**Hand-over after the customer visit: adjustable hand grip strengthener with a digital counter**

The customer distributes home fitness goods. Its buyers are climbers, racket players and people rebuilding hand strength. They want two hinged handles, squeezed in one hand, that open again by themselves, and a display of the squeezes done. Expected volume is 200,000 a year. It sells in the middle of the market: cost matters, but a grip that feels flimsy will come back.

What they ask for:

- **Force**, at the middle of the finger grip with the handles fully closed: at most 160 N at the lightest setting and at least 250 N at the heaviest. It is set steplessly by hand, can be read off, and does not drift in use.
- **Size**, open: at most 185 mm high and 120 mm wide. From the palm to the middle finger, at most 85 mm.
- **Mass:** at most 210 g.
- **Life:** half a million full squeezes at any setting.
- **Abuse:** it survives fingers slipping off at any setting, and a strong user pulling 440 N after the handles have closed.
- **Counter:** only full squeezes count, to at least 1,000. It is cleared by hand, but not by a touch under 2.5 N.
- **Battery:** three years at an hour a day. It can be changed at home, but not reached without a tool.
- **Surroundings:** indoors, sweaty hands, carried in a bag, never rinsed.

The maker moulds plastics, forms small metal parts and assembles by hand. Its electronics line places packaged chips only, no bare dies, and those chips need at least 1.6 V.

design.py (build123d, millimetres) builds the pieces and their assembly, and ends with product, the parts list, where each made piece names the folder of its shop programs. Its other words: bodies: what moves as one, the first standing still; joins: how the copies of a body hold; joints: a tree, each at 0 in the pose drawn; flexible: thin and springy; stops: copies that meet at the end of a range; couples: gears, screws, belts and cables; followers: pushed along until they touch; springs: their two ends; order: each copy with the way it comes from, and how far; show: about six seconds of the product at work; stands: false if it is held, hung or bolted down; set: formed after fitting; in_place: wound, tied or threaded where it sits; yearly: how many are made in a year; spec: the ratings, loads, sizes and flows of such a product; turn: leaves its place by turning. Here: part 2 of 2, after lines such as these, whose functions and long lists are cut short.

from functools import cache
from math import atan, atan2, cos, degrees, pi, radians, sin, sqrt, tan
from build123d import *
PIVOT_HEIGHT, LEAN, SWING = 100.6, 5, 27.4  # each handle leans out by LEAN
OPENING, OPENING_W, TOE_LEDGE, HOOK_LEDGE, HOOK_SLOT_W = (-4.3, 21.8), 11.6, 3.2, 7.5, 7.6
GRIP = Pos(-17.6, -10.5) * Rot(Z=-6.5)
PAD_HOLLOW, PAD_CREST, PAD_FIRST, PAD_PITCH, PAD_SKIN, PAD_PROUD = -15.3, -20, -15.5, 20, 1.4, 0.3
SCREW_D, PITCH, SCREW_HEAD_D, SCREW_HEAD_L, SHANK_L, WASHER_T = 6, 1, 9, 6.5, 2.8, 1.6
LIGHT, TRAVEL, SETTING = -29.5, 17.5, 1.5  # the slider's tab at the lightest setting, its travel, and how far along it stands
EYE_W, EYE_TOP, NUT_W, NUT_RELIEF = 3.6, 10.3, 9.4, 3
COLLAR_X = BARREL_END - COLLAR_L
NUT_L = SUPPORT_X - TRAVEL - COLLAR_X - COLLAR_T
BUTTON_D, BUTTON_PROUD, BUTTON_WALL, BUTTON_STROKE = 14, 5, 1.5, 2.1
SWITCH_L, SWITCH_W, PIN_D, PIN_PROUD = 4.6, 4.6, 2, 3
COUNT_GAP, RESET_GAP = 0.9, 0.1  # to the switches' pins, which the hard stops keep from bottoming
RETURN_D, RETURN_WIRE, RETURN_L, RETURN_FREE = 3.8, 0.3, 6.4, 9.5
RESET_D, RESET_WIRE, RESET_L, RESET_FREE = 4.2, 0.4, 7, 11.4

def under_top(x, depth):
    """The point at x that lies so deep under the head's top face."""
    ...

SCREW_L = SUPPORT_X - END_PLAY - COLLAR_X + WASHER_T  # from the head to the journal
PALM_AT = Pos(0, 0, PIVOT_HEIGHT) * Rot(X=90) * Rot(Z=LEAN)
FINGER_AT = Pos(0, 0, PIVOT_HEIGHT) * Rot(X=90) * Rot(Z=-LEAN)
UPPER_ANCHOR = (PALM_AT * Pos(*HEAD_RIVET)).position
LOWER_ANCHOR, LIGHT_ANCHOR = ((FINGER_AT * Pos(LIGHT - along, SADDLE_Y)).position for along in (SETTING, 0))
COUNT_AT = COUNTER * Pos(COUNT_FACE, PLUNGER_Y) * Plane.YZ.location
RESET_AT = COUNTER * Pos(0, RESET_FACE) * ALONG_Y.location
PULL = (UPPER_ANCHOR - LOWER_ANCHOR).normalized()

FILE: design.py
def place(at, *point):
    return [round(v, 3) for v in (at * Pos(*point)).position]


def way(at, *direction):
    return [round(v, 5) for v in (at * Pos(*direction)).position - at.position]


GREEN, BRIGHT = "#a5d493 plastic", "nickel"
INWARD, OUTWARD, FRONT, REAR = way(FINGER_AT, 1, 0, 0), way(FINGER_AT, -1, 0, 0), [0, -1, 0], [0, 1, 0]

PRESS, LIFT, BELOW = way(PALM_AT, 1, 0, 0), way(PALM_AT, 0, 1, 0), way(PALM_AT, 0, -1, 0)
ENDS = [-SETTING, TRAVEL - SETTING]
SWITCH = "push detector switch, side action, closes at 0.5 of 3 mm travel, 5 V 10 mA"

product = {
    "name": "Adjustable hand grip strengthener with digital counter",
    "yearly": 200000,
    "pieces": {
        # Glass filled: the finger handle's neck sees 45 MPa at its peak with every squeeze at the heaviest setting
        "Palm handle": {"folder": "palm_handle", "material": "PA6-GF30", "finish": GREEN},
        "Head cover": {"folder": "head_cover", "material": "ABS", "finish": "black plastic"},
        "Finger handle": {"folder": "finger_handle", "material": "PA6-GF30", "finish": GREEN},
        "Finger pad": {"folder": "finger_pad", "material": "TPE", "finish": "#b4aeb2 plastic"},
        "Rivet": {"folder": "rivet", "material": "cold-heading steel C10C", "finish": BRIGHT, "set": True},
        "Main spring": {"folder": "main_spring", "material": "spring steel", "finish": BRIGHT},
        "Knob": {"folder": "knob", "material": "ABS", "finish": "#94979f plastic"},
        "Lead screw": {"folder": "lead_screw", "material": "bolt steel 23MnB4", "finish": "zinc steel", "set": True,
                       "threads": [{"male": True, "d": SCREW_D, "pitch": PITCH, "from": [0, 0, SHANK_L], "to": [0, 0, SCREW_L]}]},
        "Collar": {"folder": "collar", "material": "steel DC01", "finish": BRIGHT},
        "Slider": {"folder": "slider", "material": "sintered steel", "finish": "zinc steel",
                   "threads": [{"male": False, "d": SCREW_D, "pitch": PITCH, "from": [0, 0, 0], "to": [0, 0, NUT_RELIEF - NUT_L]}]},
        "Screw support": {"folder": "screw_support", "material": "steel DC01", "finish": "zinc steel"},
        "Carrier": {"folder": "carrier", "material": "ABS", "finish": "black plastic"},
        "Faceplate": {"folder": "faceplate", "material": "aluminium 1050-H14", "finish": "aluminium"},
        "Lens": {"folder": "lens", "material": "PET", "finish": "clear"},
        "Circuit board": {"folder": "circuit_board", "material": "FR4"},
        "Cell clip": {"folder": "cell_clip", "material": "phosphor bronze", "finish": BRIGHT, "flexible": True},
        "Return spring": {"folder": "return_spring", "material": "stainless steel 304", "finish": "stainless steel"},
        "Reset spring": {"folder": "reset_spring", "material": "stainless steel 304", "finish": "stainless steel"},
        "Plunger": {"folder": "plunger", "material": "acetal (POM)", "finish": "black plastic"},
        "Reset button": {"folder": "reset_button", "material": "ABS", "finish": "black plastic"},
        "Thrust washer": {"bought": "ISO7089 M6"},
        "Tip washer": {"bought": "ISO7089 M3"},
        "Board screw": {"bought": "TAPPING 1.7x5"},
        "Display": {"bought": "reflective LCD glass, 4 digits, 1/4 duty, 3 V", "material": "glass", "finish": "#6f7260 plastic", "grams": 1},
        "Connector": {"bought": "elastomer LCD connector strip 18 x 2.9 x 1.7, sponge sided", "material": "silicone", "finish": "dark grey rubber", "grams": 0.1},
        "Cell": {"bought": "coin cell CR1025 3 V", "material": "steel", "finish": "stainless steel", "grams": 0.6},
        "Switch": {"bought": SWITCH, "material": "PA6", "finish": "black plastic", "grams": 0.2},
        "Switch pin": {"bought": SWITCH, "material": "acetal (POM)", "finish": "white plastic", "grams": 0.02},
    },
    "bodies": {
        "palm": ["Palm handle-1"],
        "finger": ["Finger handle-1", "Finger pad-1", "Rivet-3", "Collar-1", "Screw support-1"],
        "screw": ["Lead screw-1", "Knob-1", "Thrust washer-1", "Tip washer-1"],
        "slider": ["Slider-1"],
        "plunger": ["Plunger-1"],
        "count pin": ["Switch pin-1"],
        "button": ["Reset button-1"],
        "reset pin": ["Switch pin-2"],
    },
    "joins": [
        ["Finger pad-1", "Finger handle-1", "overmould"],
        ["Head cover-1", "Palm handle-1", "snap"],
        ["Rivet-1", "Palm handle-1", "stake"],
        ["Rivet-2", "Palm handle-1", "stake"],
        ["Rivet-3", "Finger handle-1", "stake"],
        ["Collar-1", "Finger handle-1", "press"],
        ["Knob-1", "Lead screw-1", "overmould"],
        ["Lead screw-1", "Tip washer-1", "stake"],
        ["Faceplate-1", "Palm handle-1", "glue"],
        ["Lens-1", "Faceplate-1", "glue"],
        ["Switch-1", "Circuit board-1", "solder"],
        ["Switch-2", "Circuit board-1", "solder"],
        ["Cell clip-1", "Circuit board-1", "solder"],
        ["Reset button-1", "Carrier-1", "snap"],
    ],
    "joints": [
        {"name": "squeeze", "type": "hinge", "on": "palm", "moves": "finger", "at": place(PALM_AT, 0, 0), "axis": FRONT, "range": [0, SWING]},
        {"name": "knob", "type": "hinge", "on": "finger", "moves": "screw", "at": place(FINGER_AT, COLLAR_X, 0), "axis": INWARD, "range": [360 * end / PITCH for end in ENDS]},
        {"name": "setting", "type": "slide", "on": "finger", "moves": "slider", "at": place(FINGER_AT, LIGHT, 0), "axis": OUTWARD, "range": ENDS},
        {"name": "count", "type": "slide", "on": "palm", "moves": "plunger", "at": place(COUNT_AT, 0, 0), "axis": PRESS, "range": [0, COUNT_GAP + PIN_PROUD]},
        {"name": "count switch", "type": "slide", "on": "palm", "moves": "count pin", "at": place(COUNT_AT, 0, 0), "axis": PRESS, "range": [0, PIN_PROUD]},
        {"name": "reset", "type": "slide", "on": "palm", "moves": "button", "at": place(RESET_AT, 0, 0), "axis": LIFT, "range": [0, BUTTON_STROKE]},
        {"name": "reset switch", "type": "slide", "on": "palm", "moves": "reset pin", "at": place(RESET_AT, 0, 0), "axis": LIFT, "range": [0, PIN_PROUD]},
    ],
    "stops": [
        {"joint": "squeeze", "at": 0, "between": ["Finger handle-1", "Palm handle-1"]},
        {"joint": "squeeze", "at": SWING, "between": ["Finger handle-1", "Palm handle-1"]},
        {"joint": "setting", "at": ENDS[0], "between": ["Slider-1", "Screw support-1"]},
        {"joint": "setting", "at": ENDS[1], "between": ["Slider-1", "Collar-1"]},
        {"joint": "count", "at": 0, "between": ["Plunger-1", "Carrier-1"]},
        {"joint": "reset", "at": 0, "between": ["Reset button-1", "Carrier-1"]},
        {"joint": "reset", "at": BUTTON_STROKE, "between": ["Reset button-1", "Carrier-1"]},
    ],
    "couples": [{"follows": "setting", "drive": "knob", "ratio": PITCH / 360, "between": ["Slider-1", "Lead screw-1"]}],
    "followers": [
        {"joint": "count", "between": ["Plunger-1", "Finger handle-1"], "toward": -1},
        {"joint": "count switch", "between": ["Switch pin-1", "Plunger-1"], "toward": -1},
        {"joint": "reset switch", "between": ["Switch pin-2", "Reset button-1"], "toward": -1},
    ],
    "springs": [
        {"copy": "Main spring-1", "from": ["palm", list(UPPER_ANCHOR)], "to": ["slider", list(LOWER_ANCHOR)]},
        {"copy": "Return spring-1", "from": ["palm", place(COUNT_AT, 0, 0)], "to": ["plunger", place(COUNT_AT, 0, 0, -RETURN_L)]},
        {"copy": "Reset spring-1", "from": ["palm", place(RESET_AT, 0, 0)], "to": ["button", place(RESET_AT, 0, 0, -RESET_L)]},
    ],

    "order": [
        {"group": "adjuster", "steps": [
            {"put": ["Lead screw-1"]},
            {"put": ["Knob-1"], "from": OUTWARD, "travel": 12},  # injected round the screw's head
            {"put": ["Thrust washer-1"], "from": INWARD, "travel": 40},
            {"put": ["Collar-1"], "from": INWARD, "travel": 40},
            {"put": ["Slider-1"], "from": INWARD, "travel": 25},
            {"put": ["Screw support-1"], "from": INWARD, "travel": 10},
            {"put": ["Tip washer-1"], "from": INWARD, "travel": 15}]},
        {"group": "lever", "steps": [
            {"put": ["Finger handle-1"]},
            {"put": ["Finger pad-1"], "in_place": "poured"},  # injected round the handle
            {"put": ["@adjuster"], "from": OUTWARD, "travel": 50},
            {"put": ["Rivet-3"], "from": FRONT, "travel": 25},
            {"put": ["Main spring-1"], "path": [way(FINGER_AT, *move, 0) for move in ((-1.5, -0.7), (-12.5, 0), (-8, 20))]}]},
        {"group": "electronics", "steps": [
            {"put": ["Circuit board-1"]},
            {"put": ["Switch-1", "Switch pin-1"], "from": REAR, "travel": 10},
            {"put": ["Switch-2", "Switch pin-2"], "from": REAR, "travel": 10},
            {"put": ["Cell clip-1"], "from": REAR, "travel": 10},
            {"put": ["Cell-1"], "from": PRESS, "travel": 15},
            {"put": ["Return spring-1"], "from": way(PALM_AT, -1, 0, 0), "travel": 10},
            {"put": ["Plunger-1"], "from": way(PALM_AT, -1, 0, 0), "travel": 10}]},
        {"group": "counter", "steps": [
            {"put": ["Carrier-1"]},
            {"put": ["Display-1"], "from": REAR, "travel": 20},
            {"put": ["Connector-1", "Connector-2"], "from": REAR, "travel": 20},
            {"put": ["@electronics"], "from": REAR, "travel": 20},
            {"put": ["Board screw-1", "Board screw-2"], "from": REAR, "travel": 20},
            {"put": ["Reset spring-1"], "from": BELOW, "travel": 10},
            {"put": ["Reset button-1"], "from": BELOW, "travel": 15}]},
        {"put": ["Palm handle-1"]},
        {"put": ["@lever"], "from": way(PALM_AT, -1, 0, 0), "travel": 40},
        {"put": ["Rivet-1"], "from": FRONT, "travel": 25},
        {"put": ["Rivet-2"], "from": FRONT, "travel": 25},
        {"put": ["Head cover-1"], "turn": {"at": place(PALM_AT, *under_top(OPENING[0], TOE_LEDGE)), "axis": FRONT, "angle": 20},
         "path": [way(PALM_AT, 2, 0.5, 0), way(PALM_AT, 0, 15, 0)]},  # toe first
        {"put": ["@counter"], "from": BELOW, "travel": 45},
        {"put": ["Board screw-3"], "from": REAR, "travel": 10},
        {"put": ["Lens-1"], "from": FRONT, "travel": 10},
        {"put": ["Faceplate-1"], "from": FRONT, "travel": 10},
    ],
    "show": [
        {"move": {"squeeze": SWING}, "seconds": 0.8},
        {"move": {"squeeze": 0}, "seconds": 0.6},
        {"move": {"knob": 360 * ENDS[1] / PITCH}, "seconds": 2.2, "steady": True},
        {"move": {"squeeze": SWING}, "seconds": 1},
        {"move": {"squeeze": 0}, "seconds": 0.7},
        {"move": {"reset": BUTTON_STROKE}, "seconds": 0.4},
        {"move": {"reset": 0}, "seconds": 0.3},
    ],
    "stands": False,
    "spec": {"size": [108, None, 165], "grams": 183, "volts": 3,
             "work": [{"drive": "knob", "by": "finger", "out": "setting", "travel": TRAVEL}],
             "loads": [{"on": "Finger pad-1", "newtons": 440, "way": way(FINGER_AT * GRIP, 1, 0, 0), "at": place(FINGER_AT * GRIP, PAD_HOLLOW, PAD_FIRST - PAD_PITCH)},
                       {"on": "Slider-1", "newtons": 640, "way": list(PULL)},
                       {"on": "Slider-1", "newtons": 640, "way": way(FINGER_AT * Rot(Z=-55), 0, 1, 0)},  # shut, at the heaviest setting
                       {"on": "Rivet-2", "newtons": 640, "way": list(-PULL)}]},
}
